**Hand-over after the customer visit**

The buyer is an integrator who fits out pot-plant nurseries, one site at a time. He needs a greenhouse rail transport cart. It runs on floor rails along the wall aisle, takes a rolling bench from one row and puts it into another. He expects 12 a year, mid-priced.

**Given by the site**
- Benches: 1,600 mm across the aisle, 4,000 mm along it, up to 600 kg. The edge frame is 40 mm wide, its underside 25 mm above the row pipes. Benches stand up to 50 mm back from the pipe ends; a stiff one needs 2 kN.
- Row pipes: 48.3 x 3.2 mm, 2,400 mm apart, tops 648 mm above the floor, straying 6 mm in height and 3 mm sideways. Row spacing is irregular. The space between the pipes is free.
- The wall is 2,950 mm from the pipe ends. A 400 V three-phase conductor rail runs 2,740 mm from them, 2,077 mm up, and wanders 25 mm each way. Draw at most 2.2 kW.

**Wanted**
- 0.8 m/s on a clear aisle; a bench aboard within a minute.
- A place for a rider with tools, 150 kg, stepping up no more than 350 mm.
- While travelling: 120 mm clear of the pipe ends, and a 500 mm walkway to the wall, up to 1.9 m high.
- At most 7 m long, 3 m high and 1.6 t empty, which the site's forklift lifts.
- People share the aisle: a contact push under 150 N, and reach distances to ISO 13857. The walkway side takes 500 N at 1.4 m.
- 35 °C, wet air, fertiliser splash.
- Levels set on site with hand tools. The first 9 m of track, with its ends, comes with the cart.

We are a small special-machine builder with machining, sheet-metal and welding shops. The usual outside suppliers do castings, mouldings, gears, springs, electronics and coatings.

The designer's answer:

## Loads that size the car

I estimate 1,300 kg empty, so 1,300 + 600 + 150 = 2,050 kg loaded. The worst wheel is a front one, since cabinets, mast and platform lie ahead. It carries about a third of the car (4.2 kN), 38% of a bench standing wholly over its side (2.3 kN) and a rider at the platform's front corner (2.4 kN). I size for 9 kN.

## Fitting between pipe ends and wall

| Choice | Taken | Alternative | Why it loses |
|---|---|---|---|
| Guidance | guide bar on the crop side, flat strip on the wall side | bars on both sides | each groove has 2 mm of play, so the 1,340 mm gauge would have to hold that closely; a 70 mm wheel on an 80 mm strip may wander 5 mm each way |
| Gap to the row | bridges that run out 200 mm | fixed tracks up to the pipes | they would stand in the 120 mm clearance |
| Loading | 2,000 mm slide, two bites | one stroke | it needs 185 mm more, which cuts the walkway from 578 to about 390 mm |
| Rider | platform 280 mm high, ahead of the chassis | on the deck | covers lie at 343 mm, beside the moving slide |

## Wheels that carry, a shaft that only turns

Each 200 mm wheel sits on a short axle midway between two 35 mm pillow blocks 190 mm apart. Bending is 9 kN × 190 / 4 = 428 N m, about 80 MPa through the keyway. The press fit's notch factor of about 2.5 makes that 200 MPa, under the some 350 MPa that quenched and tempered 42CrMo4 bears as it turns. Each bearing takes 4.5 kN. Clamp couplings join the front axles to a 35 mm shaft, on which the hollow-shaft worm gearbox sits. Shims above the bearings bring all four treads down.

## A ladder of closed tube

Two 80 x 160 x 6 side beams span the 3,650 mm wheelbase. With the whole bench over one beam and half the car's weight spread between its axles, the moment is about 4.9 kN m, or 47 MPa. Four 80 x 60 x 5 cross members sit low, which leaves 85 mm under the deck for cable trays.

The platform hangs from the front beam. With the rider at a front corner, one side tube carries 1,500 N × 830 mm + 700 N × 530 mm = 1.62 kN m at its drain holes: 136 MPa.

## Taking a bench in two bites

A carriage on four rollers runs in two guide profiles, drawn by two 08B chains. A 30 mm pin rises 75 mm behind the bench's near edge and pulls. It then drops, reaches out again and pushes the far edge home. Roller play of 1 mm over 140 mm lets the pin dip about 2.5 mm. With the highest row it still overlaps the frame by 28 mm.

At the drive's 3 kN peak, the pin bends by 3 kN × 130 mm = 390 N m, or 150 MPa, under 304's yield of 190 MPa.

Each bridge is a 10 mm blade with a ramped tongue that rides up into the row's pipe, which then carries it. The car's tracks are set 8 mm below the rows', and the blade's tip can lift 16 mm. A stud on the blade moves a pawl in a closed slot: up behind the bench when the bridge is in, down when it is out.

## What each axis needs and gets

| Axis | Needs | Has |
|---|---|---|
| Travel | 2,050 kg × 0.35 m/s² + 1% rolling = 0.92 kN, 92 N m | 1.1 kW, 18:1: 100 N m, 0.8 m/s |
| Slide | 2 kN | 0.55 kW, 35:1, 19 teeth: 2 kN, 160 mm/s |
| Catch | lift a free pin | 200 N, 50 mm/s |
| Bridges | push a blade under 5 kg up its ramp | 300 N, 100 mm/s |

The 10 N m motor brake gives 180 N m at the axle, 1.8 kN at the treads. Braking at 0.78 m/s² needs 1.6 kN.

## Sharing the aisle with people

A scanner at each end allows 0.8 m/s only while its warning field is clear; otherwise the limit is 0.3 m/s. From there the car stops in 30 mm of reaction plus 58 mm of braking. The bumper has 120 mm of stroke and trips after 4.

Its arms slant 30 degrees, because arms pointing straight ahead wouldn't yield. The bar therefore slides sideways, and would jam at a friction above 0.58, so its face has slippery tape. At a friction of 0.3, the 94 N spring gives 94 × 0.343 / (0.5 − 0.3 × 0.866) = 134 N.

The bumpers are 1,860 mm wide. Beside them steel stands out 194 mm on the crop side and 162 mm on the wall side, where only the mast's cushion covers a part, and its force isn't known. Before release, wider bumpers or the scanners' stop fields must cover these strips.

Towards the row, bridges push with 300 N and the slide with 2 kN, at its peak 3 kN, so a third scanner must watch that gap and stop both, to be tried with a bench passing. Its place, and a field that lets a bench by but not an arm, are still to be worked out.

A mesh fence closes the wall side along the bench. The bench rests 120 mm from it, but its 30 mm buffers, squeezed flat, leave only 90. Slots of 20 mm would need 120 mm, so they are 10 mm wide, which need 80. Over the drive hood that isn't kept: near the wall, the slide's strikers pass 620 − 588 = 32 mm below the 10 mm gap under the middle panel, and 650 − 588 = 62 mm below its lowest slots. A strip of sheet must close both to 50 mm above the hood, which leaves 670 − 588 = 82 mm. The fence passes the bench's ends by only 115 and 35 mm, where a reaching arm needs 850, so panels must close both ends. Over its 1,600 mm top, a high risk would ask for 600 mm to the buffers, so that risk has to be rated. At the track's ends, cams open limit switches first. Then two 400 J buffers meet the floor stops with 656 J between them. In such a run, 45 mm cups alone may not hold the extinguishers. Each cup's tube therefore rises to 300 mm behind its bottle as a rigid back, and a quick-release strap goes round both.

## Materials for twelve a year

Twelve cars pay for no moulds or dies. Nearly everything is sawn, cut or folded, then welded.

| Pieces | Material | Process |
|---|---|---|
| Chassis, platform, fence frame | S235 tube | sawn, drilled, welded, hot-dip galvanised |
| Lugs, pads, cheeks | S235 plate | laser cut, tapped |
| Slide girders | S355 sheet | laser cut, folded |
| Guide profiles | S355, rolled | sawn, drilled, bolted on after galvanising |
| Axles; wheels | 42CrMo4; C45 | turned |
| Catch pin | stainless 304 | turned |
| Bridge guides | phosphor bronze | milled |
| Cabinets | DC01 sheet, 1.5 mm | laser cut, folded, welded, painted |
| Track | S235 flat | sawn, drilled, painted |

Galvanising needs drain holes in every closed tube, and forks 0.4 mm wider than what they hold. Gearmotors, bearings, chains, actuators, sensors, gratings and switchgear are bought.

## Power and signals

A sprung arm and plunger let the collector float 30 mm both ways. The supply runs down inside the mast to the power cabinet. Motor and signal cables lie in separate trays, and an energy chain feeds the slide. Two sensors stop the car within 2 mm of a floor marker, whose tag names the row, so irregular spacing doesn't matter.

## Building and servicing it

Lay the track, stand the wheel sets on it, lower the galvanised chassis and shim the bearings. Then bolt on the platform, slide unit, bench tracks, bumpers, mast and cabinets; wire; close covers and fence. Nuts on M20 posts level the tracks. Bolted covers and guards open the drives, and scrapers unbolt from outside.

## Check against the brief

| Target | Result | Verdict |
|---|---|---|
| 600 kg, 2 kN | side beam 47 MPa of S235's 235; slide 2 kN steadily, 3 kN at its peak | met on paper; bridge blades to be load-tested |
| 0.8 m/s | 1,400 / 18 rpm: 0.81 m/s | met |
| Aboard in a minute | about 45 s from strokes and speeds | to be tested |
| Pipes 6 mm high or low, 3 mm aside | 8 mm; 5 mm including the stop's 2 | to be tested on a row |
| Conductor rail 25 mm | 30 mm | met |
| 120 mm and 500 mm clear | 156 and 578 mm | met |
| 7 m, 3 m | 6.18 and 2.72 m | met |
| 1.6 t | 1.3 t estimated | to be weighed; forks must reach 1.65 m in from the drive hood to carry both side beams, which the buyer has to confirm |
| Rider, 350 mm step | 136 MPa of 235; 280 mm | met |
| Push under 150 N | 134 N at friction 0.3 | bumper to be tested; missed by bridges and slide, and beside the bumpers until those strips are covered |
| ISO 13857 | mesh needs 80 mm; 90 mm to the bench with the buffers squeezed flat, 32 mm to the strikers over the drive hood | met toward the bench; missed over the hood until a strip closes it; missed round the fence's ends until panels close them, then to be tested; over its top not shown |
| 500 N at 1.4 m | 500 N × 1,015 mm: 121 MPa of 235 at the post's cable hole | met |
| 2.2 kW | motor 1.1 / 0.8 + 24 V supply 0.48 / 0.9 = about 1.9 kW while travelling | met |
| Wet, 35 °C | zinc, seals, filter fan, heater | to be tested; a sure stop on wet rails is missed until the rear wheels brake |
| Levels by hand tools | threaded posts | met |
| 9 m of track with its ends | two 4,500 mm bars a side, four end stops | met |
| Middle price | – | not costed |

Weak spots, of which I accept the second and third:
- Only the front wheels brake. They need a friction of about 0.14, which wet rails may not give. The rear wheels need spring brakes too: all four together need 0.78 / 9.81 = 0.08, to be proved on wet rails. Until then, a sure stop on wet rails is missed. Each rear brake has to give about 0.4 kN × 0.1 m = 40 N m; its seat on the axle, torque stop, hand release and supply are still to be worked out.
- A bench at home has some 20 mm of play before the pawls.
- The chassis with its fence posts is one weldment, so the galvaniser's bath must take it whole.

The model that follows still lacks the rear brakes, the third scanner, the strip over the drive hood, the fence's end panels and cover for the strips beside the bumpers; all five hold up its release.

design.py (build123d, millimetres) builds the pieces and their assembly, and ends with product, the parts list, where each made piece names the folder of its shop programs. Part 1 of 6:

FILE: design.py
"""Rail-bound transfer car for greenhouse benches.

x runs across the aisle toward the wall, y along it from the platform's face, z up from the floor.
The car travels to a row, runs out two bridges, reaches under a bench with its slide, raises the catch and pulls the bench aboard.
Where one stroke doesn't bring a bench home, the catch drops, reaches out again and takes the bench's far side.
"""

import math
from collections import namedtuple
from functools import cache

from build123d import *


X, Y, Z = Vector(1, 0, 0), Vector(0, 1, 0), Vector(0, 0, 1)
SIDES = (-1, 1)
Tube = namedtuple("Tube", "w h wall")
Screws = namedtuple("Screws", "d length seats")
Gearmotor = namedtuple("Gearmotor", "ratio centres half bore key hollow face boss circle spigot flange flange_y shaft shaft_l frame length box_top brake brake_l lever")
Actuator = namedtuple("Actuator", "stroke closed")
Spring = namedtuple("Spring", "wire outer coils free fitted")


def seat(point, way, across=None):
    """The place at point whose z looks along way."""
    return Location(Plane(origin=Vector(point), z_dir=way, x_dir=across))


def screws(d, length, way, points):
    """A set of like screws: their heads bear at points and look along way."""
    return Screws(d, length, [seat(point, way) for point in points])


def repeated(frames, places):
    return [frame * place for frame in frames for place in places]


# Standard parts; screws without serrations or a locking patch are set with thread locker
PITCH = {3: 0.5, 4: 0.7, 5: 0.8, 6: 1, 8: 1.25, 10: 1.5, 12: 1.75, 16: 2, 20: 2.5}
CLEAR = {3: 3.4, 4: 4.5, 5: 5.5, 6: 6.6, 8: 9, 10: 11, 12: 13.5, 16: 17.5, 20: 22}  # ISO 273, medium
FLANGE_BOLT = {6: (10, 6.6, 14.2), 8: (13, 8.1, 18), 10: (15, 9.2, 22.3), 12: (16, 11.5, 26.6), 16: (21, 14.4, 35)}  # DIN 6921: flats, head, flange
FLANGE_NUT = {6: (10, 6, 14.2), 8: (13, 8, 17.9), 10: (15, 10, 21.8), 12: (18, 12, 26)}  # DIN 6923: flats, height, flange
HEXAGON = {10: (16, 6.4, 8.4), 16: (24, 10, 14.8), 20: (30, 12.5, 18)}  # ISO 4017 and 4032: flats, head, nut
BUTTON_SCREW = {3: (5.6, 2.4, 2), 4: (7.6, 2.2, 2.5), 5: (9.5, 2.75, 3), 6: (10.5, 3.3, 4), 8: (14, 4.4, 5)}  # ISO 7380 and 7045: head, its height, key
CAP_SCREW = {5: (8.5, 5, 4), 6: (10, 6, 5)}  # ISO 4762: head, its height, key
SHOULDER = {10: (8, 13, 16, 7, 5), 16: (12, 18, 24, 10, 8)}  # ISO 7379: thread, its length, head, its height, key
KEY = {40: (12, 8, 5, 3.3), 35: (10, 8, 5, 3.3), 25: (8, 7, 4, 3.3)}  # DIN 6885 by shaft: width, height, depth in shaft, depth in hub
PIVOT_D, PIVOT_HOLE = 10, 10.2  # shoulder screws of all small pivots
PIVOT_M = SHOULDER[PIVOT_D][0]
SENSOR_D, SENSOR_L, SENSOR_NOSE = 18, 70, 10  # M18 x 1 barrel; the nose stands out of its tab
SENSOR_TAB = (36, 6, 38)
TAB_REACH, SENSOR_REACH = 20, SENSOR_TAB[1] + SENSOR_NOSE
TAB_SENSOR = seat((0, SENSOR_TAB[1], TAB_REACH), Y, X)
PANEL_D, PANEL_HOLE = 22, 22.3  # IEC 60947-5-1 buttons
GLAND_D, GLAND_HOLE = 20, 20.5
OUTLET_HOLE_D, LEAD_D, GROMMET_RIM = 50, 20, 8  # holes in the mast for its bundle and for single cables
VENT_D, WIDE_VENT_D, BEAM_VENT_D = 12, 25, 50  # let zinc in and out of closed tubes: about a quarter of the diagonal
PRESS = 0.06  # bought bushes and pins are this much larger than their holes
FORK_PLAY = 0.4  # a galvanised fork is this much wider than what goes into it, until its bolt draws it shut
UNIT_FOOT, UNIT_NOTCH = 3, 14  # screw feet of the bought boxes

# Track: a guide rail on the crop side and a flat strip on the wall side
RAIL_X, STRIP_X = -610, 730
GAUGE_X, GAUGE = (RAIL_X + STRIP_X) / 2, STRIP_X - RAIL_X
TRACK_Y, BAR_L, TRACK_BARS = -2300, 4500, 2  # a stretch of the aisle, of bars welded end to end
TRACK_L = TRACK_BARS * BAR_L
TRACK_T, RAIL_W, STRIP_W = 10, 140, 80
GUIDE_W, GUIDE_H = 30, 25
ANCHOR_D, ANCHOR_ACROSS, ANCHOR_PITCH = 9, 112, 900
STRIP_SINK = 18  # the strip's anchors have ISO 10642 heads, which lie flush
PLUG_WELD_D, PLUG_WELD_PITCH = 18, 300  # the guide bar is welded from below, so no bead lies in the wheels' way
END_STOP, END_BASE, END_RIB_T = (100, 20, 95), (200, 250, 15), 15
END_ANCHOR_D, END_ANCHORS = 18, (140, 170)  # four M16 floor anchors
END_CAM, END_CAM_RAMP, END_CAM_AHEAD, END_CAM_HOLES = (40, 340, 30), 35, 230, 200  # its ramp meets the limit switch this far before the buffers touch
END_CAM_RUN = END_CAM[2] / math.tan(math.radians(END_CAM_RAMP))
ZONE_STRIP, ZONE_L, ZONE_PAST, ZONE_HOLES = (40, 15), (1650, 1000), 80, 3  # marks the stretch at each end in which the end stops stand in the scanner's field
ROW_MARKER, ROW_MARKER_HOLES = (170, 60, 25), 136  # one at each row, where the car is to stop
ROW_TAG, TAG_POCKET, ROW_TAG_X = (30, 3), (32, 4), 34  # tells the row's number; it lies sunk in the marker

# Wheels: each on a short axle between two UCP207 pillow blocks; a shaft couples the front two
WHEEL_D, GROOVED_W, PLAIN_W = 200, 90, 70
ROLL = math.radians(WHEEL_D / 2)  # travel for a degree of the axle
GROOVE_W, GROOVE_DEEP = GUIDE_W + 2, GUIDE_H + 3
HUB_D, HUB_X, WHEEL_EDGE = 80, (-GROOVED_W / 2, 65), 2  # x runs from the wheel's middle toward the car's
AXLE_D, AXLE_Y, AXLE_Z = 35, (1300, 4950), TRACK_T + WHEEL_D / 2
SEAT_D, SEAT_TIGHT, WHEEL_KEY_L = 40, 0.04, 80  # H7/r6: the wheel is keyed, and pressed on up to the axle's collar
SEAT_LEAD_D, AXLE_COLLAR_D, AXLE_EDGE = 39.5, 48, 1
CENTRE_D, CENTRE_ANGLE = 6, 60  # the axles are ground between centres
CENTRE_DEEP = CENTRE_D / 2 / math.tan(math.radians(CENTRE_ANGLE / 2))
AXLE_END, DRIVE_END, COUPLING, COUPLING_KEY_L = 122, 168, (65, 90), 32
COUPLING_KEY_IN, DRIVE_SHAFT_L = COUPLING[1] / 4, GAUGE - 2 * (DRIVE_END + 1)
PILLOW_H, PILLOW_L, PILLOW_A, PILLOW_E, PILLOW_G, PILLOW_TOP, PILLOW_BODY = 47.6, 167, 48, 127, 18, 93, 33
Insert = namedtuple("Insert", "bore ball outer_w rim length short")
UC207, UC205 = Insert(35, 72, 20, 46.1, 42.9, 17.5), Insert(25, 52, 17, 33.7, 34.1, 14.3)
BEAM_OFF = 575  # side beams and inner bearings, from the middle of the track
BEARING_OFF = GAUGE / 2 - BEAM_OFF  # from a wheel to each of its bearings
JOURNAL_X = BEARING_OFF - UC207.short  # the axle's shoulders meet the bearings' inner rings
PAD, SHIM_T, SHIMS = (70, 200, 20), 0.8, 3  # shims come out or go in until all four wheels bear across their treads
AXLES = [Pos(GAUGE_X, y, AXLE_Z) for y in AXLE_Y]
WHEELS = repeated(AXLES, [Pos(s * GAUGE / 2, 0, 0) * Rot(0, 0, 90 + 90 * s) for s in SIDES])
PILLOWS = [Pos(at.position + Vector(s * BEARING_OFF, 0, PILLOW_H)) * Rot(0, 0, 90 * s) * Rot(0, 180, 0) for at in WHEELS for s in SIDES]
PILLOW_WASHERS = repeated(PILLOWS, [Pos(s * PILLOW_E / 2, 0, PILLOW_G) for s in SIDES])
PILLOW_BOLTS = Screws(16, 40, [at * Pos(0, 0, 3) for at in PILLOW_WASHERS])

# Chassis: a welded ladder of tube
BEAM, CROSS = Tube(80, 160, 6), Tube(80, 60, 5)
BEAM_X = [GAUGE_X + s * BEAM_OFF for s in SIDES]
CHASSIS_Z = AXLE_Z + PILLOW_H + SHIMS * SHIM_T + PAD[2]
DECK_Z, BEAM_Z = CHASSIS_Z + BEAM.h, CHASSIS_Z + BEAM.h / 2
FRONT_Y, REAR_Y = 900, 5600
FRONT_BEAM_X, REAR_BEAM_X = (-1030, 925), (-925, 925)
SIDE_Y, SIDE_L = FRONT_Y + BEAM.w, REAR_Y - FRONT_Y - 2 * BEAM.w
CROSS_Y, CROSS_TOP, CROSS_L = (1900, 2800, 3700, 4600), 255, 2 * BEAM_OFF - BEAM.w
SIDE_BEAMS = [Pos(x, SIDE_Y, BEAM_Z) for x in BEAM_X]
OUTSIDE_X = [x + s * BEAM.w / 2 for x, s in zip(BEAM_X, SIDES)]
OUTRIGGER_OFF, OUTRIGGER_T, OUTRIGGER_FOOT = 85, 10, 54  # a plate before and one behind each wheel carry the pad of its outer bearing
OUTRIGGERS = repeated(WHEELS, [Pos(BEARING_OFF - BEAM.w / 2, s * OUTRIGGER_OFF, CHASSIS_Z - AXLE_Z) * Rot(0, 0, 180) for s in SIDES])
FENDER, FENDER_AHEAD, FENDER_Z = (110, 10, 275), 150, 45  # carries a scraper ahead of each wheel
FENDERS = [Pos(x, y + e * FENDER_AHEAD, FENDER_Z) * Rot(0, 0, 90 + 90 * e) for y, e in zip(AXLE_Y, SIDES) for x in (RAIL_X, STRIP_X)]
SCRAPER, SCRAPER_GAP = (90, 8, 85), 2
SCRAPER_BOLTS = screws(6, 16, Y, [(s * 33, SCRAPER[1], 35) for s in SIDES])
BIG_BUFFER, SMALL_BUFFER, BUFFER_M, BUFFER_STUD = (50, 30), (30, 20), 8, 8
CELL_BUFFER, CELL_M, CELL_STUD, CELL_Z = (80, 80), 12, 20, 70  # two of them take the loaded car at full speed
BUFFER_POST_Z, BUFFER_POST_Y = 30, [y + e * (FENDER_AHEAD + BEAM.h / 2) for y, e in zip(AXLE_Y, SIDES)]
BUFFER_POSTS = [Pos(x, y, 0) * Rot(0, 0, 90 + 90 * e) for y, e in zip(BUFFER_POST_Y, SIDES) for x in BEAM_X]
TRAVEL_BUFFER = seat((0, -BEAM.h / 2, CELL_Z), -Y)
OVERRUN = 40  # the scrapers are this far from the track's ends when the buffers touch
TRAVEL = (TRACK_Y + OVERRUN - AXLE_Y[0] + FENDER_AHEAD, TRACK_Y + TRACK_L - OVERRUN - AXLE_Y[1] - FENDER_AHEAD)
END_STOPS = [Pos(0, TRAVEL[k // 2], 0) * at * Pos(0, -BEAM.h / 2 - CELL_BUFFER[1], 0) for k, at in enumerate(BUFFER_POSTS)]
SWITCH_W, SWITCH_D, SWITCH_Z, SWITCH_SPAN = 40, 38, 98, (-37, 70)  # EN 50041 position switch, head down, about its two screws
SWITCH_SCREWS = screws(5, 45, Z, [(s * 15, 0, SWITCH_D) for s in SIDES])
SWITCH_PIVOT, SWITCH_LEVER, SWITCH_SWING, SWITCH_ROLLER, ROLLER_OUT = -22, 50, 70, (18, 8), 50  # the cam lifts the roller 13 and turns the lever 42 degrees; 30 force the contacts open
POST_FACES = [seat((s * BEAM.w / 2, 0, SWITCH_Z), s * X, s * Y) for s in SIDES]
LIMIT_SWITCHES, ZONE_SENSOR_AT = [BUFFER_POSTS[1] * POST_FACES[0], BUFFER_POSTS[3] * POST_FACES[1]], BUFFER_POSTS[2] * POST_FACES[0]
END_CAMS = [Pos(at.position.X - ROLLER_OUT, at.position.Y + end + e * (END_CAM[1] / 2 - END_CAM_AHEAD), 0) for at, end, e in zip(LIMIT_SWITCHES, TRAVEL, SIDES)]
ZONE_GAP, ZONE_SENSOR_L = 12, 80  # its face stands out below the steel post, so that only a strip damps it
ZONE_STRIPS = [Pos(ZONE_SENSOR_AT.position.X + 25, ZONE_SENSOR_AT.position.Y + end + e * (ZONE_PAST - length / 2), 0) for length, end, e in zip(ZONE_L, TRAVEL, SIDES)]
MARKER_GAP, READER_GAP = 7, 15  # from a row's marker up to its two sensors and to the read head; the floor may stray by 2
MARKER_W, MARKER_FOOT, MARKER_T = 110, 130, 5
MARKER = Pos(-150, CROSS_Y[0] + CROSS.w / 2, ROW_MARKER[2] + MARKER_GAP + SENSOR_REACH - MARKER_T)
READER_REACH = SENSOR_REACH + MARKER_GAP - READER_GAP
MARKER_SENSOR_Y, ROW_PLAY = 76, 2  # in line along the track, both sensors see the marker only within this play
MARKER_SENSORS = [seat((0, MARKER_SENSOR_Y + s * (ROW_MARKER[1] / 2 - ROW_PLAY), MARKER_T), Z) for s in SIDES]
ROW_READER = seat((ROW_TAG_X, MARKER_SENSOR_Y, MARKER_T), Z)

# Trays and covers
TRAY_W, TRAY_H, TRAY_L, TRAY_T, TRAY_HOLES, TRAY_DRAINS = 150, 45, 2200, 2.5, 116, 11
SIGNAL_X, POWER_X, TRAY_Y = -100, 350, 2150
TRAYS = [Pos(x, y, CROSS_TOP) * Rot(0, 0, turn) for x, y, turn in ((POWER_X, TRAY_Y, 90), (SIGNAL_X, TRAY_Y, 90), (SIGNAL_X, TRAY_Y + TRAY_L, -90))]
TRAY_FIXINGS = [(POWER_X, CROSS_Y[0]), (POWER_X, CROSS_Y[1]), (SIGNAL_X, CROSS_Y[0]), (SIGNAL_X, CROSS_Y[1]), (SIGNAL_X, CROSS_Y[3])]
TRAY_SCREWS = screws(5, 10, Z, [(x + s * TRAY_HOLES / 2, y, CROSS_TOP + TRAY_T) for x, y in TRAY_FIXINGS for s in SIDES])
COVER_L, COVER_T, COVER_LIP, COVER_Y = 620, 3, 28, (2010, 2690, 4410, 5090)
COVERS = [Pos(GAUGE_X, y, DECK_Z) for y in COVER_Y]
DRIVE_COVER_X, DRIVE_COVER_Y, SPLASH_H, LEVER_SLOT = (-1030, 830), (1290, 1695), 105, (70, 32)
COVER_BOLTS = screws(6, 12, Z, [(x, y + s * (COVER_L / 2 - 60), DECK_Z + COVER_T) for y in COVER_Y for x in BEAM_X for s in SIDES])
DRIVE_COVER_BOLTS = screws(6, 12, Z, [(x, y - s * 60, DECK_Z + COVER_T) for x in BEAM_X for y, s in zip(DRIVE_COVER_Y, SIDES)])

# Push-pull slide: two arms and a crossbar on four rollers, drawn by two 08B-1 chains
SLIDE_Y, GIRDER_OFF, GIRDER_X = 3550, 450, (-1115, 1075)
GIRDER_H, GIRDER_W, GIRDER_T, GIRDER_R, GIRDER_SHIFT = 215, 60, 5, 6, 3  # slots let a girder shift to the carriage's width
GIRDER_TOP, WEB_OUT = DECK_Z + GIRDER_H, GIRDER_OFF + GIRDER_T
ROLLER_D, ROLLER_W, STUD_D, STUD_L, STUD_THREAD, ROLLER_Z = 52, 24, 20, 40.5, 21, 520  # cam follower KR52
ROLLER_SPACER = (30, 4.5, 12)  # brings the nut onto the stud's thread
CHANNEL_IN, CHANNEL_W, CHANNEL_T = 53, 30, 6  # rolled guide profile 65 x 30 x 6
CHANNEL_Z, CHANNEL_HOLES, CHANNEL_PITCH = ROLLER_Z + (CHANNEL_IN - ROLLER_D) / 2, 11, 210
CHANNEL_SCREWS = Screws(8, 10, [seat((sum(GIRDER_X) / 2 + (k - CHANNEL_HOLES // 2) * CHANNEL_PITCH, SLIDE_Y + s * WEB_OUT, CHANNEL_Z), s * Y) for s in SIDES for k in range(CHANNEL_HOLES)])
CHANNELS = [Pos(sum(GIRDER_X) / 2, SLIDE_Y + s * GIRDER_OFF, CHANNEL_Z) * Rot(90 * s, 0, 0) for s in SIDES]
CHAIN_P, CHAIN_ROLLER, CHAIN_IN, CHAIN_W, CHAIN_H, LINKS, TEETH = 12.7, 8.51, 7.75, 17, 11.81, 340, 19
PITCH_R, CHAIN_C = CHAIN_P / 2 / math.sin(math.pi / TEETH), (LINKS - TEETH) / 2 * CHAIN_P
TOOTH_W, SPROCKET_D, SPROCKET_HUB, SPROCKET_L, IDLER_RING, IDLER_W = 7.2, 82.4, 60, 28, 26, 18
SHAFT_D, SHAFT_X, SHAFT_Z, SPROCKET_KEY_L = 25, 995, 420, 25
IDLER_X = SHAFT_X - CHAIN_C
OVAL_A, OVAL_W, OVAL_E, OVAL_G, OVAL_HUB, OVAL_I = 130, 68, 99, 14, 27, 16  # UCFL205
ARM_X, ARM_T, ARM_H, ARM_OUT = (-395, 100), 12, 60, 413
CHAIN_OFF = ARM_OUT - ARM_T / 2
ROLLER_X = (-70, 70)  # they stay in their channels over the whole stroke
STROKE, STROKE_END = 2000, 975  # the anchors' travel, and where it ends on the wall side
PARK_X = SHAFT_X - 22.5 * CHAIN_P
SLIDE_RANGE = (PARK_X - STROKE_END, PARK_X - STROKE_END + STROKE)
CARRIAGE = Pos(PARK_X, SLIDE_Y, ROLLER_Z)
CROSSBAR, CROSSBAR_X = Tube(60, 60, 4), -360
ARM_CRANK_X, ARM_RISE = (-325, -100), 6  # the arms rise to the crossbar, which clears the chain guards as the carriage tips in its channels
CROSSBAR_AT = CARRIAGE * Pos(CROSSBAR_X, 0, ARM_RISE)
ANCHOR, ANCHOR_SLOT, ANCHOR_NECK = (30, 25, 37), (CHAIN_W + 1, 12), (4, 8)
CHAIN_PIN_D, ANCHOR_HOLE, LINK_PLATE_T, LINK_W = 4.45, 4.5, 1.6, 25.4  # an 08B-2 connecting link is this wide between its plates
WEAR_PAD = (60, GIRDER_OFF - CHANNEL_T - ARM_OUT - 1, 36)
STRIKER_T, STRIKER_OUT, STRIKER_H, STRIKER_LEG, STRIKER_RELIEF = 20, 490, 38, 18, 9
STOP_TAB, STOP_OFF = (8, 40, 40), 478
ROLLERS = [seat((x, s * ARM_OUT, 0), s * Y) for s in SIDES for x in ROLLER_X]
PAD_BOLTS = Screws(8, 30, [seat((x, s * (ARM_OUT - ARM_T), 0), -s * Y) for s in SIDES for x in (-15, 15)])
GIRDERS = [Pos(0, SLIDE_Y + s * GIRDER_OFF, DECK_Z) for s in SIDES]
GIRDER_BOLTS = screws(6, 12, Z, [(x + e * 16, SLIDE_Y + s * (WEB_OUT + 36), DECK_Z + GIRDER_T) for s in SIDES for x in BEAM_X for e in SIDES])
OVALS = [seat((SHAFT_X, SLIDE_Y + s * WEB_OUT, SHAFT_Z), s * Y, Z) for s in SIDES]
OVAL_BOLTS = Screws(12, 40, repeated(OVALS, [Pos(s * OVAL_E / 2, 0, OVAL_G) for s in SIDES]))
OVAL_SCREWS = Screws(6, 6, [Rot(0, 0, s * 60) * seat((SHAFT_D / 2 + 6, 0, OVAL_HUB + 4), X) for s in SIDES])
SPROCKETS = [seat((SHAFT_X, SLIDE_Y + s * CHAIN_OFF, SHAFT_Z), s * Y, Z) for s in SIDES]
IDLERS = [seat((IDLER_X, SLIDE_Y + s * CHAIN_OFF, SHAFT_Z), s * Y, -Z) for s in SIDES]
IDLER_BOLTS = Screws(16, 75, [at * seat((0, 0, -IDLER_W / 2), -Z) for at in IDLERS])
IDLER_SPACER = (50, 16.5, GIRDER_OFF - CHAIN_OFF - IDLER_W / 2)  # outside, bore, length; it bears on the web well beside the slot
TAKE_UP, TAKE_UP_BLOCK, TAKE_UP_LUG = (-12, 28), (40, 20, 50), (12, 32, 40)
TAKE_UP_BOLTS = screws(10, 60, X, [(IDLER_X + TAKE_UP_BLOCK[0] / 2 + 60, SLIDE_Y + s * (WEB_OUT + 14), SHAFT_Z) for s in SIDES])
TAKE_UP_X = IDLER_X + TAKE_UP_BLOCK[0] / 2 + TAKE_UP[1]
SLIDE_BUFFERS = [seat((x + e * (STRIKER_T / 2 + SMALL_BUFFER[1]), SLIDE_Y + s * STOP_OFF, GIRDER_TOP + STOP_TAB[2] / 2), -e * X, Y) for s in SIDES for x, e in zip((STROKE_END - STROKE, STROKE_END), SIDES)]
SLIDE_TABS = [Pos(x, SLIDE_Y + STRIKER_OUT + 3 + SENSOR_NOSE, GIRDER_TOP) for x in (STROKE_END - STROKE + 5, PARK_X, STROKE_END - 5)]
GUARD_OFF, GUARD_H, GUARD_FOOT, GUARD_T, GUARD_GAP = 360, 147, 40, 2.5, 3
GUARD_BOLT_IN, GUARD_SHIFT = 24, 4  # slots in its foot let a guard's lip be set to the anchor's neck
NECK_SLOT = 8  # between the guard's lip and the roof, over 20 from the chain, as ISO 13857 asks for a fingertip
GUARD_LIP, GUARD_SLOT = ARM_OUT - NECK_SLOT - GUARD_OFF, SHAFT_D + 2 * GUARD_GAP
CHAIN_FLOOR_Z, CHAIN_FLOOR_T = 12, 3
CAP_H, CAP_LUG = GUARD_H - CHAIN_FLOOR_Z, (10, 24)
GUARD_CAPS = [Pos(x, SLIDE_Y + s * GIRDER_OFF, DECK_Z + GUARD_H - CAP_H / 2) * Rot(90 - 90 * s, 90 - 90 * e, 0) for s in SIDES for x, e in zip(GIRDER_X, SIDES)]
CAP_BOLTS = screws(6, 12, X, [(GUARD_T, GIRDER_T + 14, s * 45) for s in SIDES])
GUARD_BOLTS = screws(6, 12, Z, [(x, SLIDE_Y + s * (GUARD_OFF - GUARD_BOLT_IN), DECK_Z + GUARD_T) for s in SIDES for x in BEAM_X])
TROUGH_X, TROUGH_Y, TROUGH_W, TROUGH_H, TROUGH_T = (-555, 830), 3340, 90, 30, 2
DRAG_END, DRAG_R, DRAG_HOLES, DRAG_FOOT = (44, 40, 25), 100, 58, (72, 3)  # the energy chain's end brackets and its bend
DRAG_ENDS = [Pos(BEAM_X[0], TROUGH_Y, DECK_Z + TROUGH_T), Pos(PARK_X + CROSSBAR_X, TROUGH_Y, ROLLER_Z + ARM_RISE + CROSSBAR.h / 2)]
DRAG_SCREWS = screws(5, 12, Z, [(0, s * DRAG_HOLES / 2, DRAG_FOOT[1]) for s in SIDES])
DRAG_HEAD_SCREWS = Screws(DRAG_SCREWS.d, DRAG_SCREWS.length, repeated(DRAG_ENDS[1:], DRAG_SCREWS.seats))
TROUGH_SCREWS = Screws(DRAG_SCREWS.d, DRAG_SCREWS.length, repeated([DRAG_ENDS[0], Pos(BEAM_X[1], TROUGH_Y, DECK_Z + TROUGH_T - DRAG_FOOT[1])], DRAG_SCREWS.seats))

# Catch, in the carriage's frame
CATCH_D, CATCH_PLAY, CATCH_Z, CATCH_NOSE, CATCH_FLAT, CATCH_SEAT = 30, 0.2, (-120, 115), (10, 4), 13, 16
CATCH_GUIDE, CATCH_GUIDE_Z, CATCH_BUSH = (50, 50, 90), -55, (34, 30)
CATCH_X = CROSSBAR_X - CROSSBAR.w / 2 - CATCH_GUIDE[0] / 2
CATCH_PLATE_W, CATCH_PLATE_T, CATCH_EYE_Z = 36, 8, 52
CATCH_FACE = CATCH_X - CATCH_GUIDE[0] / 2 - CATCH_PLATE_T
CATCH_DRIVE, BRIDGE_DRIVE = Actuator(75, 180), Actuator(200, 305)
EYE_W, ROD_D, BARREL_D, CAN_D, CAN_OFF, CAN_L, GEAR_Z, PISTON = 19.6, 19.6, 33, 32, 38, 58, (15, 45), (26, 12)
CATCH_STUD_L, CATCH_PIVOT_L, EYE_PIVOT_L, EYE_SPACER = 50, 30, 20, (14, 1.5)
CATCH_DRIVE_X = CATCH_X - CATCH_FLAT - CATCH_STUD_L + EYE_PIVOT_L / 2
CATCH_STUD = seat((CATCH_X - CATCH_FLAT, 0, CATCH_EYE_Z), -X)
CATCH_PIVOT = seat((CATCH_FACE, 0, CATCH_EYE_Z - CATCH_DRIVE.closed), -X)
CATCH_BUSHES = [seat((CATCH_X, 0, CATCH_GUIDE_Z + (1 + s) * CATCH_GUIDE[2] / 2), s * Z) for s in SIDES]
CATCH_TAB = seat((CROSSBAR_X - CROSSBAR.w / 2, 70, 20), -X, Y)

# Gearmotors: worm gearboxes of the NMRV pattern with a hollow shaft, and IEC 90 and 80 B14 brake motors
TRAVEL_DRIVE = Gearmotor(18, 75, 86, AXLE_D, 70, hollow=120, face=56, boss=140, circle=115, spigot=95, flange=140, flange_y=112, shaft=24, shaft_l=50, frame=174, length=258, box_top=134, brake=128, brake_l=48, lever=175)
SLIDE_DRIVE = Gearmotor(35, 63, 72, SHAFT_D, 50, hollow=112, face=53, boss=110, circle=95, spigot=80, flange=120, flange_y=95, shaft=19, shaft_l=40, frame=156, length=237, box_top=124, brake=103, brake_l=43, lever=125)
GEARBOX_W, SPIGOT_L, WORM_D, TERMINAL_BOX, ENCODER = 100, 2.5, 28, 98, (58, 42)
LEVER_D, LEVER_KNOB, LEVER_Y = 10, 24, 22  # a brake's hand release, which lets the car or the slide be pushed
COLLAR_W = 15
TORQUE_EYE, TORQUE_T, TORQUE_BUSH, TORQUE_LUG = (250, 120), 8, (30, 24), (70, 50, 8)
TRAVEL_BOX = Pos(-320, AXLE_Y[0], AXLE_Z)
SLIDE_BOX = Pos(SHAFT_X, SLIDE_Y - WEB_OUT - 150, SHAFT_Z) * Rot(0, 0, 90)
SHAFT_Y = (SLIDE_BOX.position.Y - SLIDE_DRIVE.hollow / 2 - COLLAR_W - 5, SLIDE_Y + WEB_OUT + 42)
DRIVE_KEYS = [(s * (DRIVE_SHAFT_L / 2 - COUPLING_KEY_IN), COUPLING_KEY_L) for s in SIDES] + [(TRAVEL_BOX.position.X - GAUGE_X, TRAVEL_DRIVE.key)]
SHAFT_KEYS = [(SLIDE_Y + s * (CHAIN_OFF + (SPROCKET_L - TOOTH_W) / 2), SPROCKET_KEY_L) for s in SIDES] + [(SLIDE_BOX.position.Y, SLIDE_DRIVE.key)]
TORQUE_ARMS = [TRAVEL_BOX * Pos(TRAVEL_DRIVE.face, 0, 0) * Rot(180, 0, 0), SLIDE_BOX * Pos(SLIDE_DRIVE.face, 0, 0)]
TORQUE_SCREWS = {g: Screws(8, 20, [Rot(45 + 90 * k, 0, 0) * seat((TORQUE_T, g.circle / 2, 0), X) for k in range(4)]) for g in (TRAVEL_DRIVE, SLIDE_DRIVE)}
TORQUE_EYES = [at * seat((TORQUE_T / 2, TORQUE_EYE[0], -TORQUE_EYE[1]), X, Y) for at in TORQUE_ARMS]
TORQUE_FORK = TORQUE_BUSH[1] + FORK_PLAY
TORQUE_BOLTS = Screws(12, 60, [at * seat((0, 0, -TORQUE_FORK / 2 - TORQUE_LUG[2]), -Z) for at in TORQUE_EYES])

# Bench tracks with their bridges and stops, each in its own frame
BENCH_TRACKS = [Pos(0, SLIDE_Y + s * 1200, 0) for s in SIDES]
BEARER, BEARER_X, BEARER_TOP = Tube(60, 80, 4), (-1050, 870), 500
PIPE_D, PIPE_WALL, PIPE_X, PIPE_TOP = 48.3, 3.2, (-440, 830), 640  # the row pipes' size, DN40
PIPE_Z = PIPE_TOP - PIPE_D / 2
SADDLE_X, SADDLE_W, SADDLE_T = (-110, 370), 36, 10
BENCH_STOP, BENCH_BUFFER_Z = (10, 56, 210), 690
STOOL, STOOL_T, STOOL_L, POST_D, POST_L, POST_OUT, POST_PAD = 100, 10, 150, 20, 120, 60, (70, 144, 20)
POST_Y = [s * 50 for s in SIDES]  # a pair of posts takes the bench's push as the car starts and stops
POST_X = [x + s * POST_OUT for x, s in zip(OUTSIDE_X, SIDES)]
POST_PAD_Z = BEARER_TOP - BEARER.h - POST_PAD[2]
BLADE_T, BLADE_X, BLADE_Z, NOSE_L = 10, (-1080, -450), 545, 60
# The posts set each track half the bridge's lift below the rows' pipes. The tongue's ramp rides up into the pipe, which then carries the bridge on its land
TONGUE_L, TONGUE_LAND, TONGUE_ROOT, TONGUE_TIP, BRIDGE_LIFT = 42, 12, (-20, 16), (1, 13), 16  # root and tip: lower and upper edge, from the track pipe's axis
CHEEK_T, CHEEK_GAP, CHEEK_BACK, FINGER_Z = 8, BLADE_T + 3, -700, 600
BRIDGE_GUIDE, GUIDE_X, GUIDE_Z, SLOT_H = (40, CHEEK_GAP - FORK_PLAY, 29.2), (-980, -720), 590, 30  # each guide's bolt clamps it between the cheeks
BRIDGE_TILT = BRIDGE_LIFT / (GUIDE_X[1] - BLADE_X[0] + BRIDGE_DRIVE.stroke)  # run out, the bridge rocks on its rear guide
GUIDE_BOLTS = screws(8, 40, -Y, [(x, -CHEEK_GAP / 2 - CHEEK_T, GUIDE_Z) for x in GUIDE_X])
EYE_X, EYE_Z, CAM_X, CAM_L = -470, 560, -750, 50
BRIDGE_PINS = [seat((x, BLADE_T / 2, EYE_Z), Y) for x in (EYE_X, EYE_X + BRIDGE_DRIVE.closed)]
CAM_PIN = seat((CAM_X, -BLADE_T / 2, EYE_Z), -Y)
LINK_T, LINK_PIVOT_L = 15, 16  # pawls, bumper arms and their lugs
# The bridge's stud runs in a closed slot of the pawl and drives it both ways, so the bridge's end switches prove the pawl too.
# The pawl's face is an arc about its pivot: the bench's push doesn't turn it, and it sinks without moving the bench
PAWL_X, PAWL_Z, PAWL_HUB, PAWL_DROP, PAWL_PIVOT_D, PAWL_LUG_T = -1020, 595, 22, 25, 16, 20
PAWL_HOLE = PAWL_PIVOT_D + 0.2
PAWL_FACE_R, PAWL_TOP, PAWL_CREST, PAWL_SLOT, PAWL_RIM, PAWL_OVER = 210, 95, 15, PIVOT_D + 0.6, 18, 5
PAWL_PIN = seat((PAWL_X, -CHEEK_GAP / 2 - CHEEK_T - PAWL_LUG_T, PAWL_Z), -Y)
PAWL_STUD = Vector(CAM_X - PAWL_X, EYE_Z - PAWL_Z)
PAWL_RUN = (PAWL_STUD - X * BRIDGE_DRIVE.stroke).rotate(Axis.Z, PAWL_DROP) - PAWL_STUD  # the stud's way along the slot
BENCH_TABS = [seat((x, BEARER.w / 2, BEARER_TOP - 10), Y, X) for x in (-1030, 785)]
GAP_AIM, GAP_RANGE = 35, 470  # a third looks out and up across the gap, to 70 past the row pipe's end, at the height of a bench's floor
GAP_TAB = seat((-960, BEARER.w / 2, BEARER_TOP - 28), Y, Z.rotate(Axis.Y, GAP_AIM))

# Fence on the wall side, in line behind the mast, and a hood over the end of the slide's drive that stands out through it
FENCE_X, FENCE_MIDDLE, FENCE_BAY, FENCE_BAYS, FENCE_TOP = 900, 3510, 1370, 3, 1600
FENCE_POST, FENCE_ARM = Tube(40, 40, 5), Tube(60, 60, 4)
FENCE_FACE, FENCE_ARM_X = FENCE_X + FENCE_POST.w / 2, (OUTSIDE_X[1], FENCE_X + FENCE_POST.w)
FENCE_Y = [FENCE_MIDDLE + (k - FENCE_BAYS / 2) * FENCE_BAY for k in range(FENCE_BAYS + 1)]
FENCE_POSTS = [Pos(FENCE_X, y, DECK_Z) for y in FENCE_Y]
FENCE_ARMS = [Pos(0, y, DECK_Z - FENCE_ARM.h / 2) for y in FENCE_Y[:-1]]  # the last post stands on the rear beam
DRIVE_HOOD_D, DRIVE_HOOD_H, DRIVE_HOOD_L, DRIVE_HOOD_T, DRIVE_HOOD_FLOOR = 172, 360, FENCE_BAY - FENCE_ARM.w - 4, 2, 300
DRIVE_HOOD_AT = Pos(FENCE_FACE, FENCE_MIDDLE, 440)
HOOD_ENDS = [DRIVE_HOOD_AT * Rot(90 - 90 * s, 0, 0) * Pos(0, DRIVE_HOOD_L / 2, 0) for s in SIDES]
HOOD_FLANGE = (50, 190)
HOOD_BOLTS = screws(6, 12, X, [(DRIVE_HOOD_T, (FENCE_BAY - DRIVE_HOOD_L) / 2, s * 70) for s in SIDES])
PANEL_GAP, PANEL_FRAME, PANEL_WIRE, PANEL_MESH, PANEL_EAR = 10, 20, 3, (10, 100), 30  # ISO 13857 allows slots of 10 at 80; the bench's buffers, squeezed flat, leave 90
PANEL_W = FENCE_BAY - FENCE_POST.h - 2 * PANEL_GAP
PANELS = [Pos(FENCE_FACE, y + FENCE_BAY / 2, FENCE_TOP) for y in FENCE_Y[:-1]]
PANEL_H = [FENCE_TOP - PANEL_GAP - z for z in (DECK_Z, DRIVE_HOOD_AT.position.Z + DRIVE_HOOD_H / 2)]  # beside the hood, and above it
PANEL_BOLTS = screws(6, 12, X, [(PANEL_WIRE, s * FENCE_BAY / 2, s * 20 - drop) for s in SIDES for drop in (120, 860)])
STATION_Z, STATION_LEAD_Z, STATION_LEAD_D = 1100, 385, 16

# Platform and guardrail
PLATFORM_W, PLATFORM_TOP = 1860, 280
RIM, JOIST, RAILING = Tube(50, 90, 3), Tube(40, 40, 5), Tube(40, 40, 2.5)
RIM_Z, PLATFORM_Z = PLATFORM_TOP - RIM.h / 2, PLATFORM_TOP - RIM.h
RIM_PLATE_W, RIM_PLATE_T = 100, 15  # one each side of the front beam; they lead the platform's moment into its flanges
RIM_PLATES = [Pos(s * (PLATFORM_W - RIM_PLATE_W) / 2, FRONT_Y - RIM_PLATE_T / 2, BEAM_Z) * Rot(0, 0, 90 - 90 * s) for s in SIDES]
RIM_BOLTS = screws(10, 130, -Y, [(s * x, FRONT_Y - RIM_PLATE_T, z) for s in SIDES for x, z in ((850, 198), (850, 296), (900, 296))])
RAILING_H, RAILING_Y, RAILING_X = 1000, RIM.w / 2, (PLATFORM_W - RIM.w) / 2
RAILING_Z = PLATFORM_TOP + RAILING_H - RAILING.h / 2
MESH, MESH_COUNT, BAR_T, GRATING_H, GRATING_Y = (33.6, 34.2), (26, 24), 3, 30, 472
GRATINGS = [Pos(s * (PLATFORM_W / 2 - RIM.w) / 2, GRATING_Y, PLATFORM_TOP - GRATING_H) for s in SIDES]
CLIP, JOIST_Y = (48, 22, 4), [GRATING_Y + s * 7.5 * MESH[1] for s in SIDES]
CLIP_SCREWS = screws(5, 40, Z, [(at.position.X + s * 9.5 * MESH[0], y, PLATFORM_TOP + CLIP[2]) for at in GRATINGS for s in SIDES for y in JOIST_Y])
SCANNER_X, SCANNER_Y, SCANNER, SCANNER_WINDOW, SCANNER_CAP = 165, 110, (140, 150, 82), 60, 14
HANGER_X, HANGER_T, HANGER_R, HANGER_Y = (85, 315), 6, 8, 165
HANGER_Z = PLATFORM_Z - HANGER_T
HOOD_Y, HOOD_GAP = (66, HANGER_Y), 3  # a dark cheek each side of the scanner keeps knocks off it
HANGER_SCREWS = screws(6, 60, -Y, [(296, 0, z) for z in (226, 262)])
HANGER_SLEEVE = (12, 2.5)  # keeps the screws from crushing the tube
SCANNER_BOLTS = screws(6, 16, Z, [(s * 50, y, HANGER_T) for s in SIDES for y in (-10, 25)])
SCANNER_SHELF_Y = (-85, 50)  # the rear scanner hangs from it and looks out under the rear beam
SCANNERS = [Pos(SCANNER_X, SCANNER_Y, HANGER_Z), Pos(SCANNER_X, REAR_Y - BEAM.w + SCANNER_SHELF_Y[0], CHASSIS_Z + 14) * Rot(0, 0, 180)]

# Bumpers: each swings on two parallel arms, in a frame on the lower outer edge of its beam
BUMPER_FRAMES = [Pos(0, 0, PLATFORM_Z), Pos(0, REAR_Y, CHASSIS_Z) * Rot(0, 0, 180)]
BUMPER, BUMPER_L, BUMPER_Z, BUMPER_STROKE = Tube(40, 40, 2), 1860, 145, 120  # both bars lie this high above the floor, and pass over the end stops
GLIDE = (32, 0.5)  # the bar moves sideways as it yields; a clear slippery tape on its face lets it slide past a boot
SWING_X, SWING_Y, SWING_L, SWING_W, SWING_TAIL, SWING_ANGLE = (-800, 700), 25, 290, 25, 150, 30
SWING_EYE, SWING_BUSH = 38, (12, LINK_T)
SWING_DX, SWING_DY = SWING_L * math.sin(math.radians(SWING_ANGLE)), SWING_L * math.cos(math.radians(SWING_ANGLE))
SWING_RANGE = math.degrees(math.acos((SWING_DY - BUMPER_STROKE) / SWING_L)) - SWING_ANGLE
SWING_Z = -LINK_T - LINK_PIVOT_L
LUG_W, LUG_REACH = 36, 24
BUMPER_Y = SWING_Y - SWING_DY - LUG_REACH - BUMPER.w / 2
SPRING_X = (-700, -400)
BEAM_PINS = [seat((x, SWING_Y, -LINK_T), -Z) for x in (*SWING_X, SPRING_X[0])]
BUMPER_PINS = [Pos(x, SWING_Y - SWING_DY, SWING_Z) for x in (*(x + SWING_DX for x in SWING_X), SPRING_X[1])]
SWING_GAP = 3  # from a sensor to the flank of the arm's tail; it lets go at 7, after 4 of the stroke
SWING_PAD_X, SWING_PAD_Y = (-20, SWING_W / 2 + SWING_GAP + SENSOR_NOSE), (-16, SWING_TAIL + 24)
SWINGS = [Pos(x, SWING_Y, -LINK_T) * Rot(0, 0, SWING_ANGLE) for x in SWING_X]
SWING_TABS = [at * seat((SWING_PAD_X[1], SWING_TAIL, LINK_T - 5), -Z, Y) for at in SWINGS]
STRUT_T, STRUT_W, STRUT_TOP, STRUT_FINGER, STRUT_FOOT = 6, 16, 82, 25, -40
STRUT_NOSE = BUMPER_Y + BUMPER.w / 2 + BUMPER_STROKE
STRUT_DX = (SWING_Y - STRUT_NOSE - STRUT_FINGER) * math.tan(math.radians(SWING_ANGLE)) - SWING_W / 2 / math.cos(math.radians(SWING_ANGLE))
SPRING_ENDS = [Vector(pin.position.X, pin.position.Y, SWING_Z + LINK_PIVOT_L / 2) for pin in (BEAM_PINS[2], BUMPER_PINS[2])]
SPRING_WAY = (SPRING_ENDS[1] - SPRING_ENDS[0]).normalized()
HOOK_WIRE = 2.5
HOOK_IN = (PIVOT_D + HOOK_WIRE) / 2  # from the spring's end to the middle of its post
BUMPER_SPRING = Spring(HOOK_WIRE, 15, 124, 345, (SPRING_ENDS[1] - SPRING_ENDS[0]).length + 2 * HOOK_IN)

# Cabinet stand, conduit and console
STAND_Y = FRONT_Y + BEAM.w / 2
SILL, SILL_X = Tube(60, 60, 4), (-1035, 920)
STAND_POST, STAND_POST_X, LINTEL = Tube(40, 40, 5), (-965, 870), Tube(40, 60, 4)
SILL_TOP, LINTEL_Z = DECK_Z + SILL.h, PLATFORM_TOP + RAILING_H - LINTEL.h
LINTEL_X = [x + s * STAND_POST.w / 2 for x, s in zip(STAND_POST_X, SIDES)]
RAIL_PLATE = (116, 8, 40)  # bolts the return rail to the lintel
RAIL_PLATE_AT = Pos(-RAILING_X, STAND_Y - LINTEL.w / 2 - RAIL_PLATE[1], RAILING_Z)
RAIL_BOLTS = Screws(8, 60, [RAIL_PLATE_AT * seat((s * 42, 0, 0), -Y) for s in SIDES])
CONDUIT_D, CONDUIT_WALL, CONDUIT_Z, CLAMP, CLAMP_X, CLAMP_Z = 25, 2, 324, (70, 60, 56), (-980, -75, 790), 284
CONDUIT_X = [x + s * CLAMP[0] / 2 for x, s in zip(CLAMP_X[::2], SIDES)]
CLAMP_BOLTS = screws(6, 70, -Y, [(x + s * 20, FRONT_Y - CLAMP[1], 298) for x in CLAMP_X for s in SIDES])
SHELF_X, SHELF_L, SHELF_T, SHELF_Z = (-985, -665), 160, 5, 1228
CONSOLE, OUTLET_HOLE = (240, 120, 54), 34
CONSOLE_AT = Pos(-835, 1035, SHELF_Z + SHELF_T)
CONSOLE_SCREWS = Screws(5, 12, [CONSOLE_AT * seat((s * 100, 40, -SHELF_T), -Z) for s in SIDES])
CONSOLE_BUTTONS = [CONSOLE_AT * Pos(x, -15, CONSOLE[2]) for x in (-65, -20, 17, 54, 91)]  # stop, mode, axis, jog back, jog on
DISPLAY, DISPLAY_AT, STALK_T = (385, 50, 85), Pos(-865, 1105, 1468), 6
STALK_OUTLINE = [(35, SHELF_Z + SHELF_T - 1468), (195, SHELF_Z + SHELF_T - 1468), (195, -130), (165, -40), (165, 30), (-165, 30), (-165, -30), (20, -30)]
DISPLAY_SCREWS = Screws(5, 12, [DISPLAY_AT * seat((s * 140, STALK_T, 0), Y) for s in SIDES])

# Cabinets, each in a frame at the middle of its lower front edge
CABINET_W, CABINET_H, CABINET_Z, CABINET_Y = (600, 760), 760, 445, 850
CABINET_D, SHEET_T, SHEET_R, RETURN_W = 210, 1.5, 1, 25
CABINETS = [Pos(x, CABINET_Y, CABINET_Z) for x in (-460, 245)]
DOOR_D, DOOR_INSET, BODY_Y, GASKET_T, GASKET_W, GASKET_IN = 11, 2, 13, 16, 14, 4
LOCK_IN, LOCK_Z, LOCK_D, LOCK_FLAT, LOCK_L, LOCK_CAM = 54, (140, 620), 19, 16, 14.5, 35
HINGE_Z, HINGE_D, HINGE_L, HINGE_PIN, HINGE_OUT, HINGE_Y, DOOR_OPENS = (110, 650), 10, 60, 5, 10, -2, 120
LOCKS = [at * seat((LOCK_IN - w / 2, 0, z), -Y, -X) for at, w in zip(CABINETS, CABINET_W) for z in LOCK_Z]
HINGES = [at * Pos(w / 2 + HINGE_OUT, HINGE_Y, z) for at, w in zip(CABINETS, CABINET_W) for z in HINGE_Z]
ISOLATOR, ISOLATOR_D, ISOLATOR_Z, BUTTON_OFF = (54, 70, 75), 85, 480, 143
DOOR_BUTTONS = [CABINETS[1] * seat((x, 0, ISOLATOR_Z), -Y, X) for x in (-BUTTON_OFF, 0, BUTTON_OFF)]
SADDLE_Z, SADDLE_OUT = (840, 998), 48.5  # clamps on door and plate hold the door's cables, which hang in loops between them
DOOR_SADDLES = [seat((490, CABINET_Y + SHEET_T, z), Y, X) for z in SADDLE_Z]
KNOB_NECK, CORD_D, CORD_L = 30, 3, 125
NAME_PLATE, NAME_PLATE_AT = (140, 0.5, 70), CABINETS[1] * Pos(277, 0, 38)
FOOT_W, FOOT_IN = 40, 80
PAD_W, ROOF_PAD_T = 30, 12  # the roofs have no holes: bolts come down through the lintel and a shim into pads welded on top of them
FEET = [(at.position.X + s * (w / 2 - FOOT_IN), STAND_Y) for at, w in zip(CABINETS, CABINET_W) for s in SIDES]
FLOOR_BOLTS = screws(8, 16, Z, [(x, y, CABINET_Z + SHEET_T) for x, y in FEET])
ROOF_BOLTS = screws(6, 70, Z, [(x, y, LINTEL_Z + LINTEL.h) for x, y in FEET])
GLAND_Y, GLAND_X = 1005, ((-255, -315, -375, -435, -495, -570, -640), (25, 70, 115, 160, 205, 250, 295, 340, 395, 450, 505))  # the first three of each link the cabinets
GLANDS = [[seat((x, GLAND_Y, CABINET_Z), -Z) for x in row] for row in GLAND_X]
FILTER_HOLE, FILTER_W, FILTER_T, FAN_L = 92, 116, 8, 55  # air enters through the power cabinet's floor and leaves high in its back
FAN_AT, OUTLET_FILTER_AT = CABINETS[1] * seat((-135, 78, 0), -Z, X), CABINETS[1] * seat((200, CABINET_D, 680), Y, X)
EARTH_M, EARTH_L, EARTH_LUG = 6, 16, 1  # a stud on each cabinet, on the power door and on the chassis
EARTH_STUDS = [*(seat((x, 930, CABINET_Z + SHEET_T), Z) for x in (-330, 480)), seat((560, CABINET_Y + SHEET_T, 540), Y), seat((FEET[3][0], STAND_Y + FOOT_W / 2, 420), Y)]

# Switchgear on IEC 60715 top-hat rails: (width, height, depth)
BOSS_D, BOSS_L, PLATE_T, PLATE_IN, PLATE_Z = 20, 20, 4, 32, (60, 720)
PLATE_Y = CABINET_Y + CABINET_D - SHEET_T - BOSS_L - PLATE_T
PLATE_BOLTS = screws(8, 16, -Y, [(at.position.X + s * (w / 2 - PLATE_IN - 25), PLATE_Y, CABINET_Z + z - e * 25) for at, w in zip(CABINETS, CABINET_W) for s in SIDES for z, e in zip(PLATE_Z, SIDES)])
PLATE_SADDLES = [seat((510, PLATE_Y, z), -Y, X) for z in SADDLE_Z]
DIN_L, DIN_W, DIN_H = 500, 35, 7.5
TOP_ROW, SWITCH_ROW, DRIVE_ROW, TERMINAL_ROW = 1070, CABINET_Z + ISOLATOR_Z, 745, 590
DIN_RAILS = [seat((at.position.X, PLATE_Y, z), -Y, X) for at, rows in zip(CABINETS, ((TOP_ROW, TERMINAL_ROW), (TOP_ROW, SWITCH_ROW, DRIVE_ROW, TERMINAL_ROW))) for z in rows]
DIN_SCREWS = Screws(4, 8, repeated(DIN_RAILS, [Pos(s * (DIN_L / 2 - 10), 0, 1) for s in SIDES]))

GEAR = {
    "Breaker": ((54, 85, 72), [(145, SWITCH_ROW), (65, SWITCH_ROW)]),
    "Contactor": ((45, 78, 90), [(145, TOP_ROW), (225, TOP_ROW)]),
    "Safety controller": ((90, 100, 115), [(330, TOP_ROW)]),
    "Edge relay": ((22.5, 100, 115), [(400, TOP_ROW)]),
    "Power supply": ((85, 125, 125), [(60, TOP_ROW)]),
    "Circuit protector": ((36, 90, 75), [(445, TOP_ROW)]),
    "Inverter": ((80, 150, 145), [(270, DRIVE_ROW), (380, DRIVE_ROW)]),
    "Braking resistor": ((40, 140, 80), [(185, DRIVE_ROW), (125, DRIVE_ROW)]),
    "Heater": ((50, 110, 60), [(60, DRIVE_ROW)]),
    "Terminal row": ((450, 52, 48), [(at.position.X, TERMINAL_ROW) for at in CABINETS]),
    "Controller": ((130, 100, 75), [(-600, TOP_ROW)]),
    "Input output module": ((70, 100, 75), [(-495, TOP_ROW), (-420, TOP_ROW)]),
    "Link master": ((45, 100, 75), [(-357, TOP_ROW)]),
}
END_BRACKET = (9.5, 45, 35)  # one each side of the heavy devices, which the car's jolts would shift
BOARD, STANDOFF_L = (170, 110, 1.6), 10
BOARD_HOLES = [(x, s * 50) for x in (-80, 0, 80) for s in SIDES]
BOARD_INPUT_X, BOARD_OUTPUT_X = -35, (-60, -20, 20, 60)  # terminals: the PLC's above; the supply's and the actuators' below
BOARD_AT = seat((CABINETS[0].position.X, PLATE_Y - STANDOFF_L, 820), -Y, X)
BOARD_SCREWS = Screws(3, 6, [BOARD_AT * Pos(x, y, BOARD[2]) for x, y in BOARD_HOLES])

# Mast
MAST, MAST_X, MAST_Y = Tube(180, 100, 6), 935, 1150
HEAD, HEAD_X, STEP_Z, MAST_TOP, CAP_T = Tube(140, 80, 6), 920, 2116, 2580, 6
MAST_FOOT, MAST_PAD_T = (250, 15), 20
GUSSET_Y = (1085, AXLE_Y[0] - OUTRIGGER_OFF)  # the second gusset is also an outrigger of the wheel behind it
FOOT_Z = DECK_Z + MAST_PAD_T
MAST_Z = FOOT_Z + MAST_FOOT[1]
MAST_LEFT, MAST_FRONT, MAST_BACK = MAST_X - MAST.w / 2, MAST_Y - MAST.h / 2, MAST_Y + MAST.h / 2
MAST_BOLTS = screws(16, 35, Z, [(MAST_X + s * 95, MAST_Y + e * 98, MAST_Z) for s in SIDES for e in SIDES])
OUTLET, DRAIN_D = seat((MAST_LEFT, MAST_Y, 450), -X), 60
SPARE_LEAD, SUPPLY_HOLE_D = seat((950, MAST_Y - HEAD.h / 2, 2350), -Y), 32
BEACON_D, BEACON_BASE, BEACON_H = 125, 25, 135
BEACON_SCREWS = screws(5, 16, -Z, [(HEAD_X, MAST_Y + s * 55, MAST_TOP - CAP_T) for s in SIDES])
SIGN, SIGN_AT = (140, 2), Pos(MAST_X + 8, MAST_FRONT, 1997)
SIGN_SCREWS = Screws(5, 10, [SIGN_AT * seat((0, -SIGN[1], s * 60), -Y) for s in SIDES])
LAMP_D, LAMP_BASE, LAMP_LENS, LAMP_STUD, LAMP_AT = 74, 60, 70, 16, Pos(1085, 1065, 2280)
LAMP_SHELF_X, LAMP_SHELF, LAMP_SHELF_T = (945, 1125), (90, 70), 4
LAMP_BOLTS = screws(6, 12, -Y, [(965, MAST_Y - HEAD.h / 2 - LAMP_SHELF_T, z) for z in (2222, 2248)])
LAMP_STUD_L, AERIAL_STUD_L = 16, 12
AERIAL_D, AERIAL_L, AERIAL_STUD, AERIAL_AT = 18, 475, 10, seat((1050, 1035, LAMP_AT.position.Z - LAMP_SHELF_T), -Z)
UPRIGHT_X, UPRIGHT_Y, UPRIGHT_Z, UPRIGHT_W, UPRIGHT_D, UPRIGHT_T = 990, 900, (335, 1715), 120, 55, 3
STAY_Z, STAY_T, STAY_LEG = (640, UPRIGHT_Z[1] - 4), 4, 50
STAY_BOLTS = screws(6, 12, -Y, [(x, MAST_FRONT - STAY_T, z + 34) for z in STAY_Z for x in (955, 1000)])
EDGE, EDGE_Z = (42, 30), (350, 1690)
CUSHION = (100, 170)  # the foam behind the edge gives 120, and the car stops in 90
EDGE_SCREWS = screws(5, 10, Y, [(UPRIGHT_X, UPRIGHT_Y + UPRIGHT_T, z) for z in (420, 1020, 1620)])
EDGE_BOX, EDGE_BOX_AT = (100, 40, 32), seat((UPRIGHT_X, UPRIGHT_Y + UPRIGHT_T, 1570), Y, X)
EDGE_BOX_SCREWS = Screws(5, 10, [EDGE_BOX_AT * seat((s * 38, 0, -UPRIGHT_T), -Z) for s in SIDES])
BOOM, BOOM_X, BOOM_Z, BOOM_PLATE, BOOM_RIB_X, BOOM_RIB = Tube(60, 120, 5), 50, 1303, (8, 96, 200), 490, 10
BOOM_END = MAST_LEFT - BOOM_PLATE[0]
BOOM_BOLTS = screws(6, 16, -X, [(BOOM_END, MAST_Y + s * 26, BOOM_Z + e * 83) for s in SIDES for e in SIDES])
BOOM_ROOF, BOOM_TOP = (BOOM_X - 10, 780, 80, 4), BOOM_Z + BOOM.h / 2
BOOM_SCREWS = screws(5, 12, Z, [(x, MAST_Y, BOOM_TOP + BOOM_ROOF[3]) for x in (120, 700)])
BOTTLE_D, BOTTLE_H, VALVE_H, BOTTLES = 100, 460, 100, ((737, 1045), (650, 1160))
HORN_OFF, HORN_D, HORN_L = 70, (16, 34), 300
HOLDER_X, HOLDER_Y, HOLDER_Z, HOLDER_T, HOLDER_LEG, CUP = 585, (980, 1225), 575, 5, 70, (108, 3, 45)
HOLDER_NOTCH = (660, 1085)  # clears the cabinet
CUP_BACK, STRAP = (300, 25), (25, 2, 165)  # the back's top, and its edges' distance behind the bottle's middle; the strap's width, thickness and height, below the horn
HOLDER_BOLTS = screws(6, 12, -X, [(MAST_LEFT - HOLDER_T, MAST_Y + s * 26, HOLDER_Z - 48) for s in SIDES])

# Bought boxes: (width, length between the screws' ends, depth) and where their backs lie
BOXES = {
    "Supply box": ((76, 150, 120), [seat((HEAD_X + HEAD.w / 2, MAST_Y, 2497), X, Y)]),
    "Signal box": ((76, 190, 130), [seat((HEAD_X + HEAD.w / 2, MAST_Y, 2320), X, Y)]),
    "Sounder": ((70, 110, 34), [seat((HEAD_X - HEAD.w / 2, MAST_Y, 2470), -X, Y)]),
    "Radio": ((80, 255, 90), [seat((MAST_LEFT, MAST_Y, 1638), -X, Y)]),
    "Boom box": ((100, 115, 60), [seat((755, MAST_Y - BOOM.w / 2, 1325), -Y, Z)]),
    "Photocell": ((40, 70, 30), [seat((x, MAST_Y + BOOM.w / 2, BOOM_Z), Y, X) for x in (130, 560)]),
    "Console junction": ((80, 100, 175), [seat((STAND_POST_X[0] + STAND_POST.w / 2, STAND_Y, 1145), X, Y)]),
    "Platform box": ((34, 140, 30), [seat((-60, JOIST_Y[0] + JOIST.w / 2, PLATFORM_TOP - GRATING_H - JOIST.h / 2), Y, Z)]),
    "Deck box": ((240, TRAY_HOLES + UNIT_NOTCH, 70), [seat((SIGNAL_X, CROSS_Y[2], CROSS_TOP + TRAY_T), Z, Y)]),
    "Stop station": ((56, 100, 55), [seat((FENCE_FACE, y, STATION_Z), X, Y) for y in FENCE_Y[1:-1]]),
}
BOX_SCREWS = {name: Screws(5, 12, repeated(places, [Pos(0, s * (size[1] - UNIT_NOTCH) / 2, UNIT_FOOT) for s in SIDES])) for name, (size, places) in BOXES.items()}
RADOME_H, RADIO_SEAM, LID_H, SEAM = 95, 28, 10, 1.5

# Collector: the arm floats on a spring; a second one presses the head onto the building's conductor rail, whose edges guide it
COLLECTOR_ARM, COLLECTOR_ARM_X, COLLECTOR_Z, COLLECTOR_X, FLOAT = Tube(50, 50, 3), (-90, 380), 2077, 950, 30
BRACKET_T, THRUST, COLLECTOR_PIN_D, COLLECTOR_PIN_L = 12, (34, 4.8), 16, 60
COLLECTOR_HOLE, THRUST_BORE = COLLECTOR_PIN_D + 0.2, COLLECTOR_PIN_D + 0.5
COLLECTOR_PIN = seat((COLLECTOR_X, MAST_BACK + BRACKET_T, COLLECTOR_Z), Y)
COLLECTOR = Pos(COLLECTOR_X, MAST_BACK + BRACKET_T + COLLECTOR_PIN_L / 2, COLLECTOR_Z)
TIE_X, SUPPLY_D = 220, 12  # the tie that holds the supply cable on the arm
SHOE, SHOE_X, SHOE_ROLLER, BRUSH, POLE_PITCH = (105, 180, 104), 412, (20, 25), (44, 4, 17), 14
TILT = math.degrees(math.asin(FLOAT / (SHOE_X + SHOE[0] / 2)))
POT, POT_X, POT_Z, POT_FLOOR, TAIL_X, TAIL_STOP = Tube(50, 50, 3), 100, 1810, 6, -75, (20, 45, 20)
ARM_DROP = COLLECTOR_ARM.h / 2 / math.cos(math.radians(TILT))
POT_TOP = COLLECTOR_Z - ARM_DROP - (POT_X + POT.w / 2) * math.tan(math.radians(TILT))
TAIL_TOP = COLLECTOR_Z - ARM_DROP + TAIL_X * math.tan(math.radians(TILT))
BRACKET_BOLTS = screws(6, 20, Y, [(x, MAST_BACK + BRACKET_T, z) for x in (885, 985) for z in (1840, 1985)])
ARM_SPRING = Spring(3.5, 40, 22, 322, COLLECTOR_Z - COLLECTOR_ARM.h / 2 - POT_Z - POT_FLOOR)
PLUNGER_D, PLUNGER_X, BLOCK_W, BLOCK_L, PLUNGER_SPRING = 20, (130, 450), 43.4, 20, Spring(2, 26, 22, 230, 115)
COLLAR_X = COLLECTOR_ARM_X[1] - 3 * BLOCK_L / 2 - FLOAT - 5
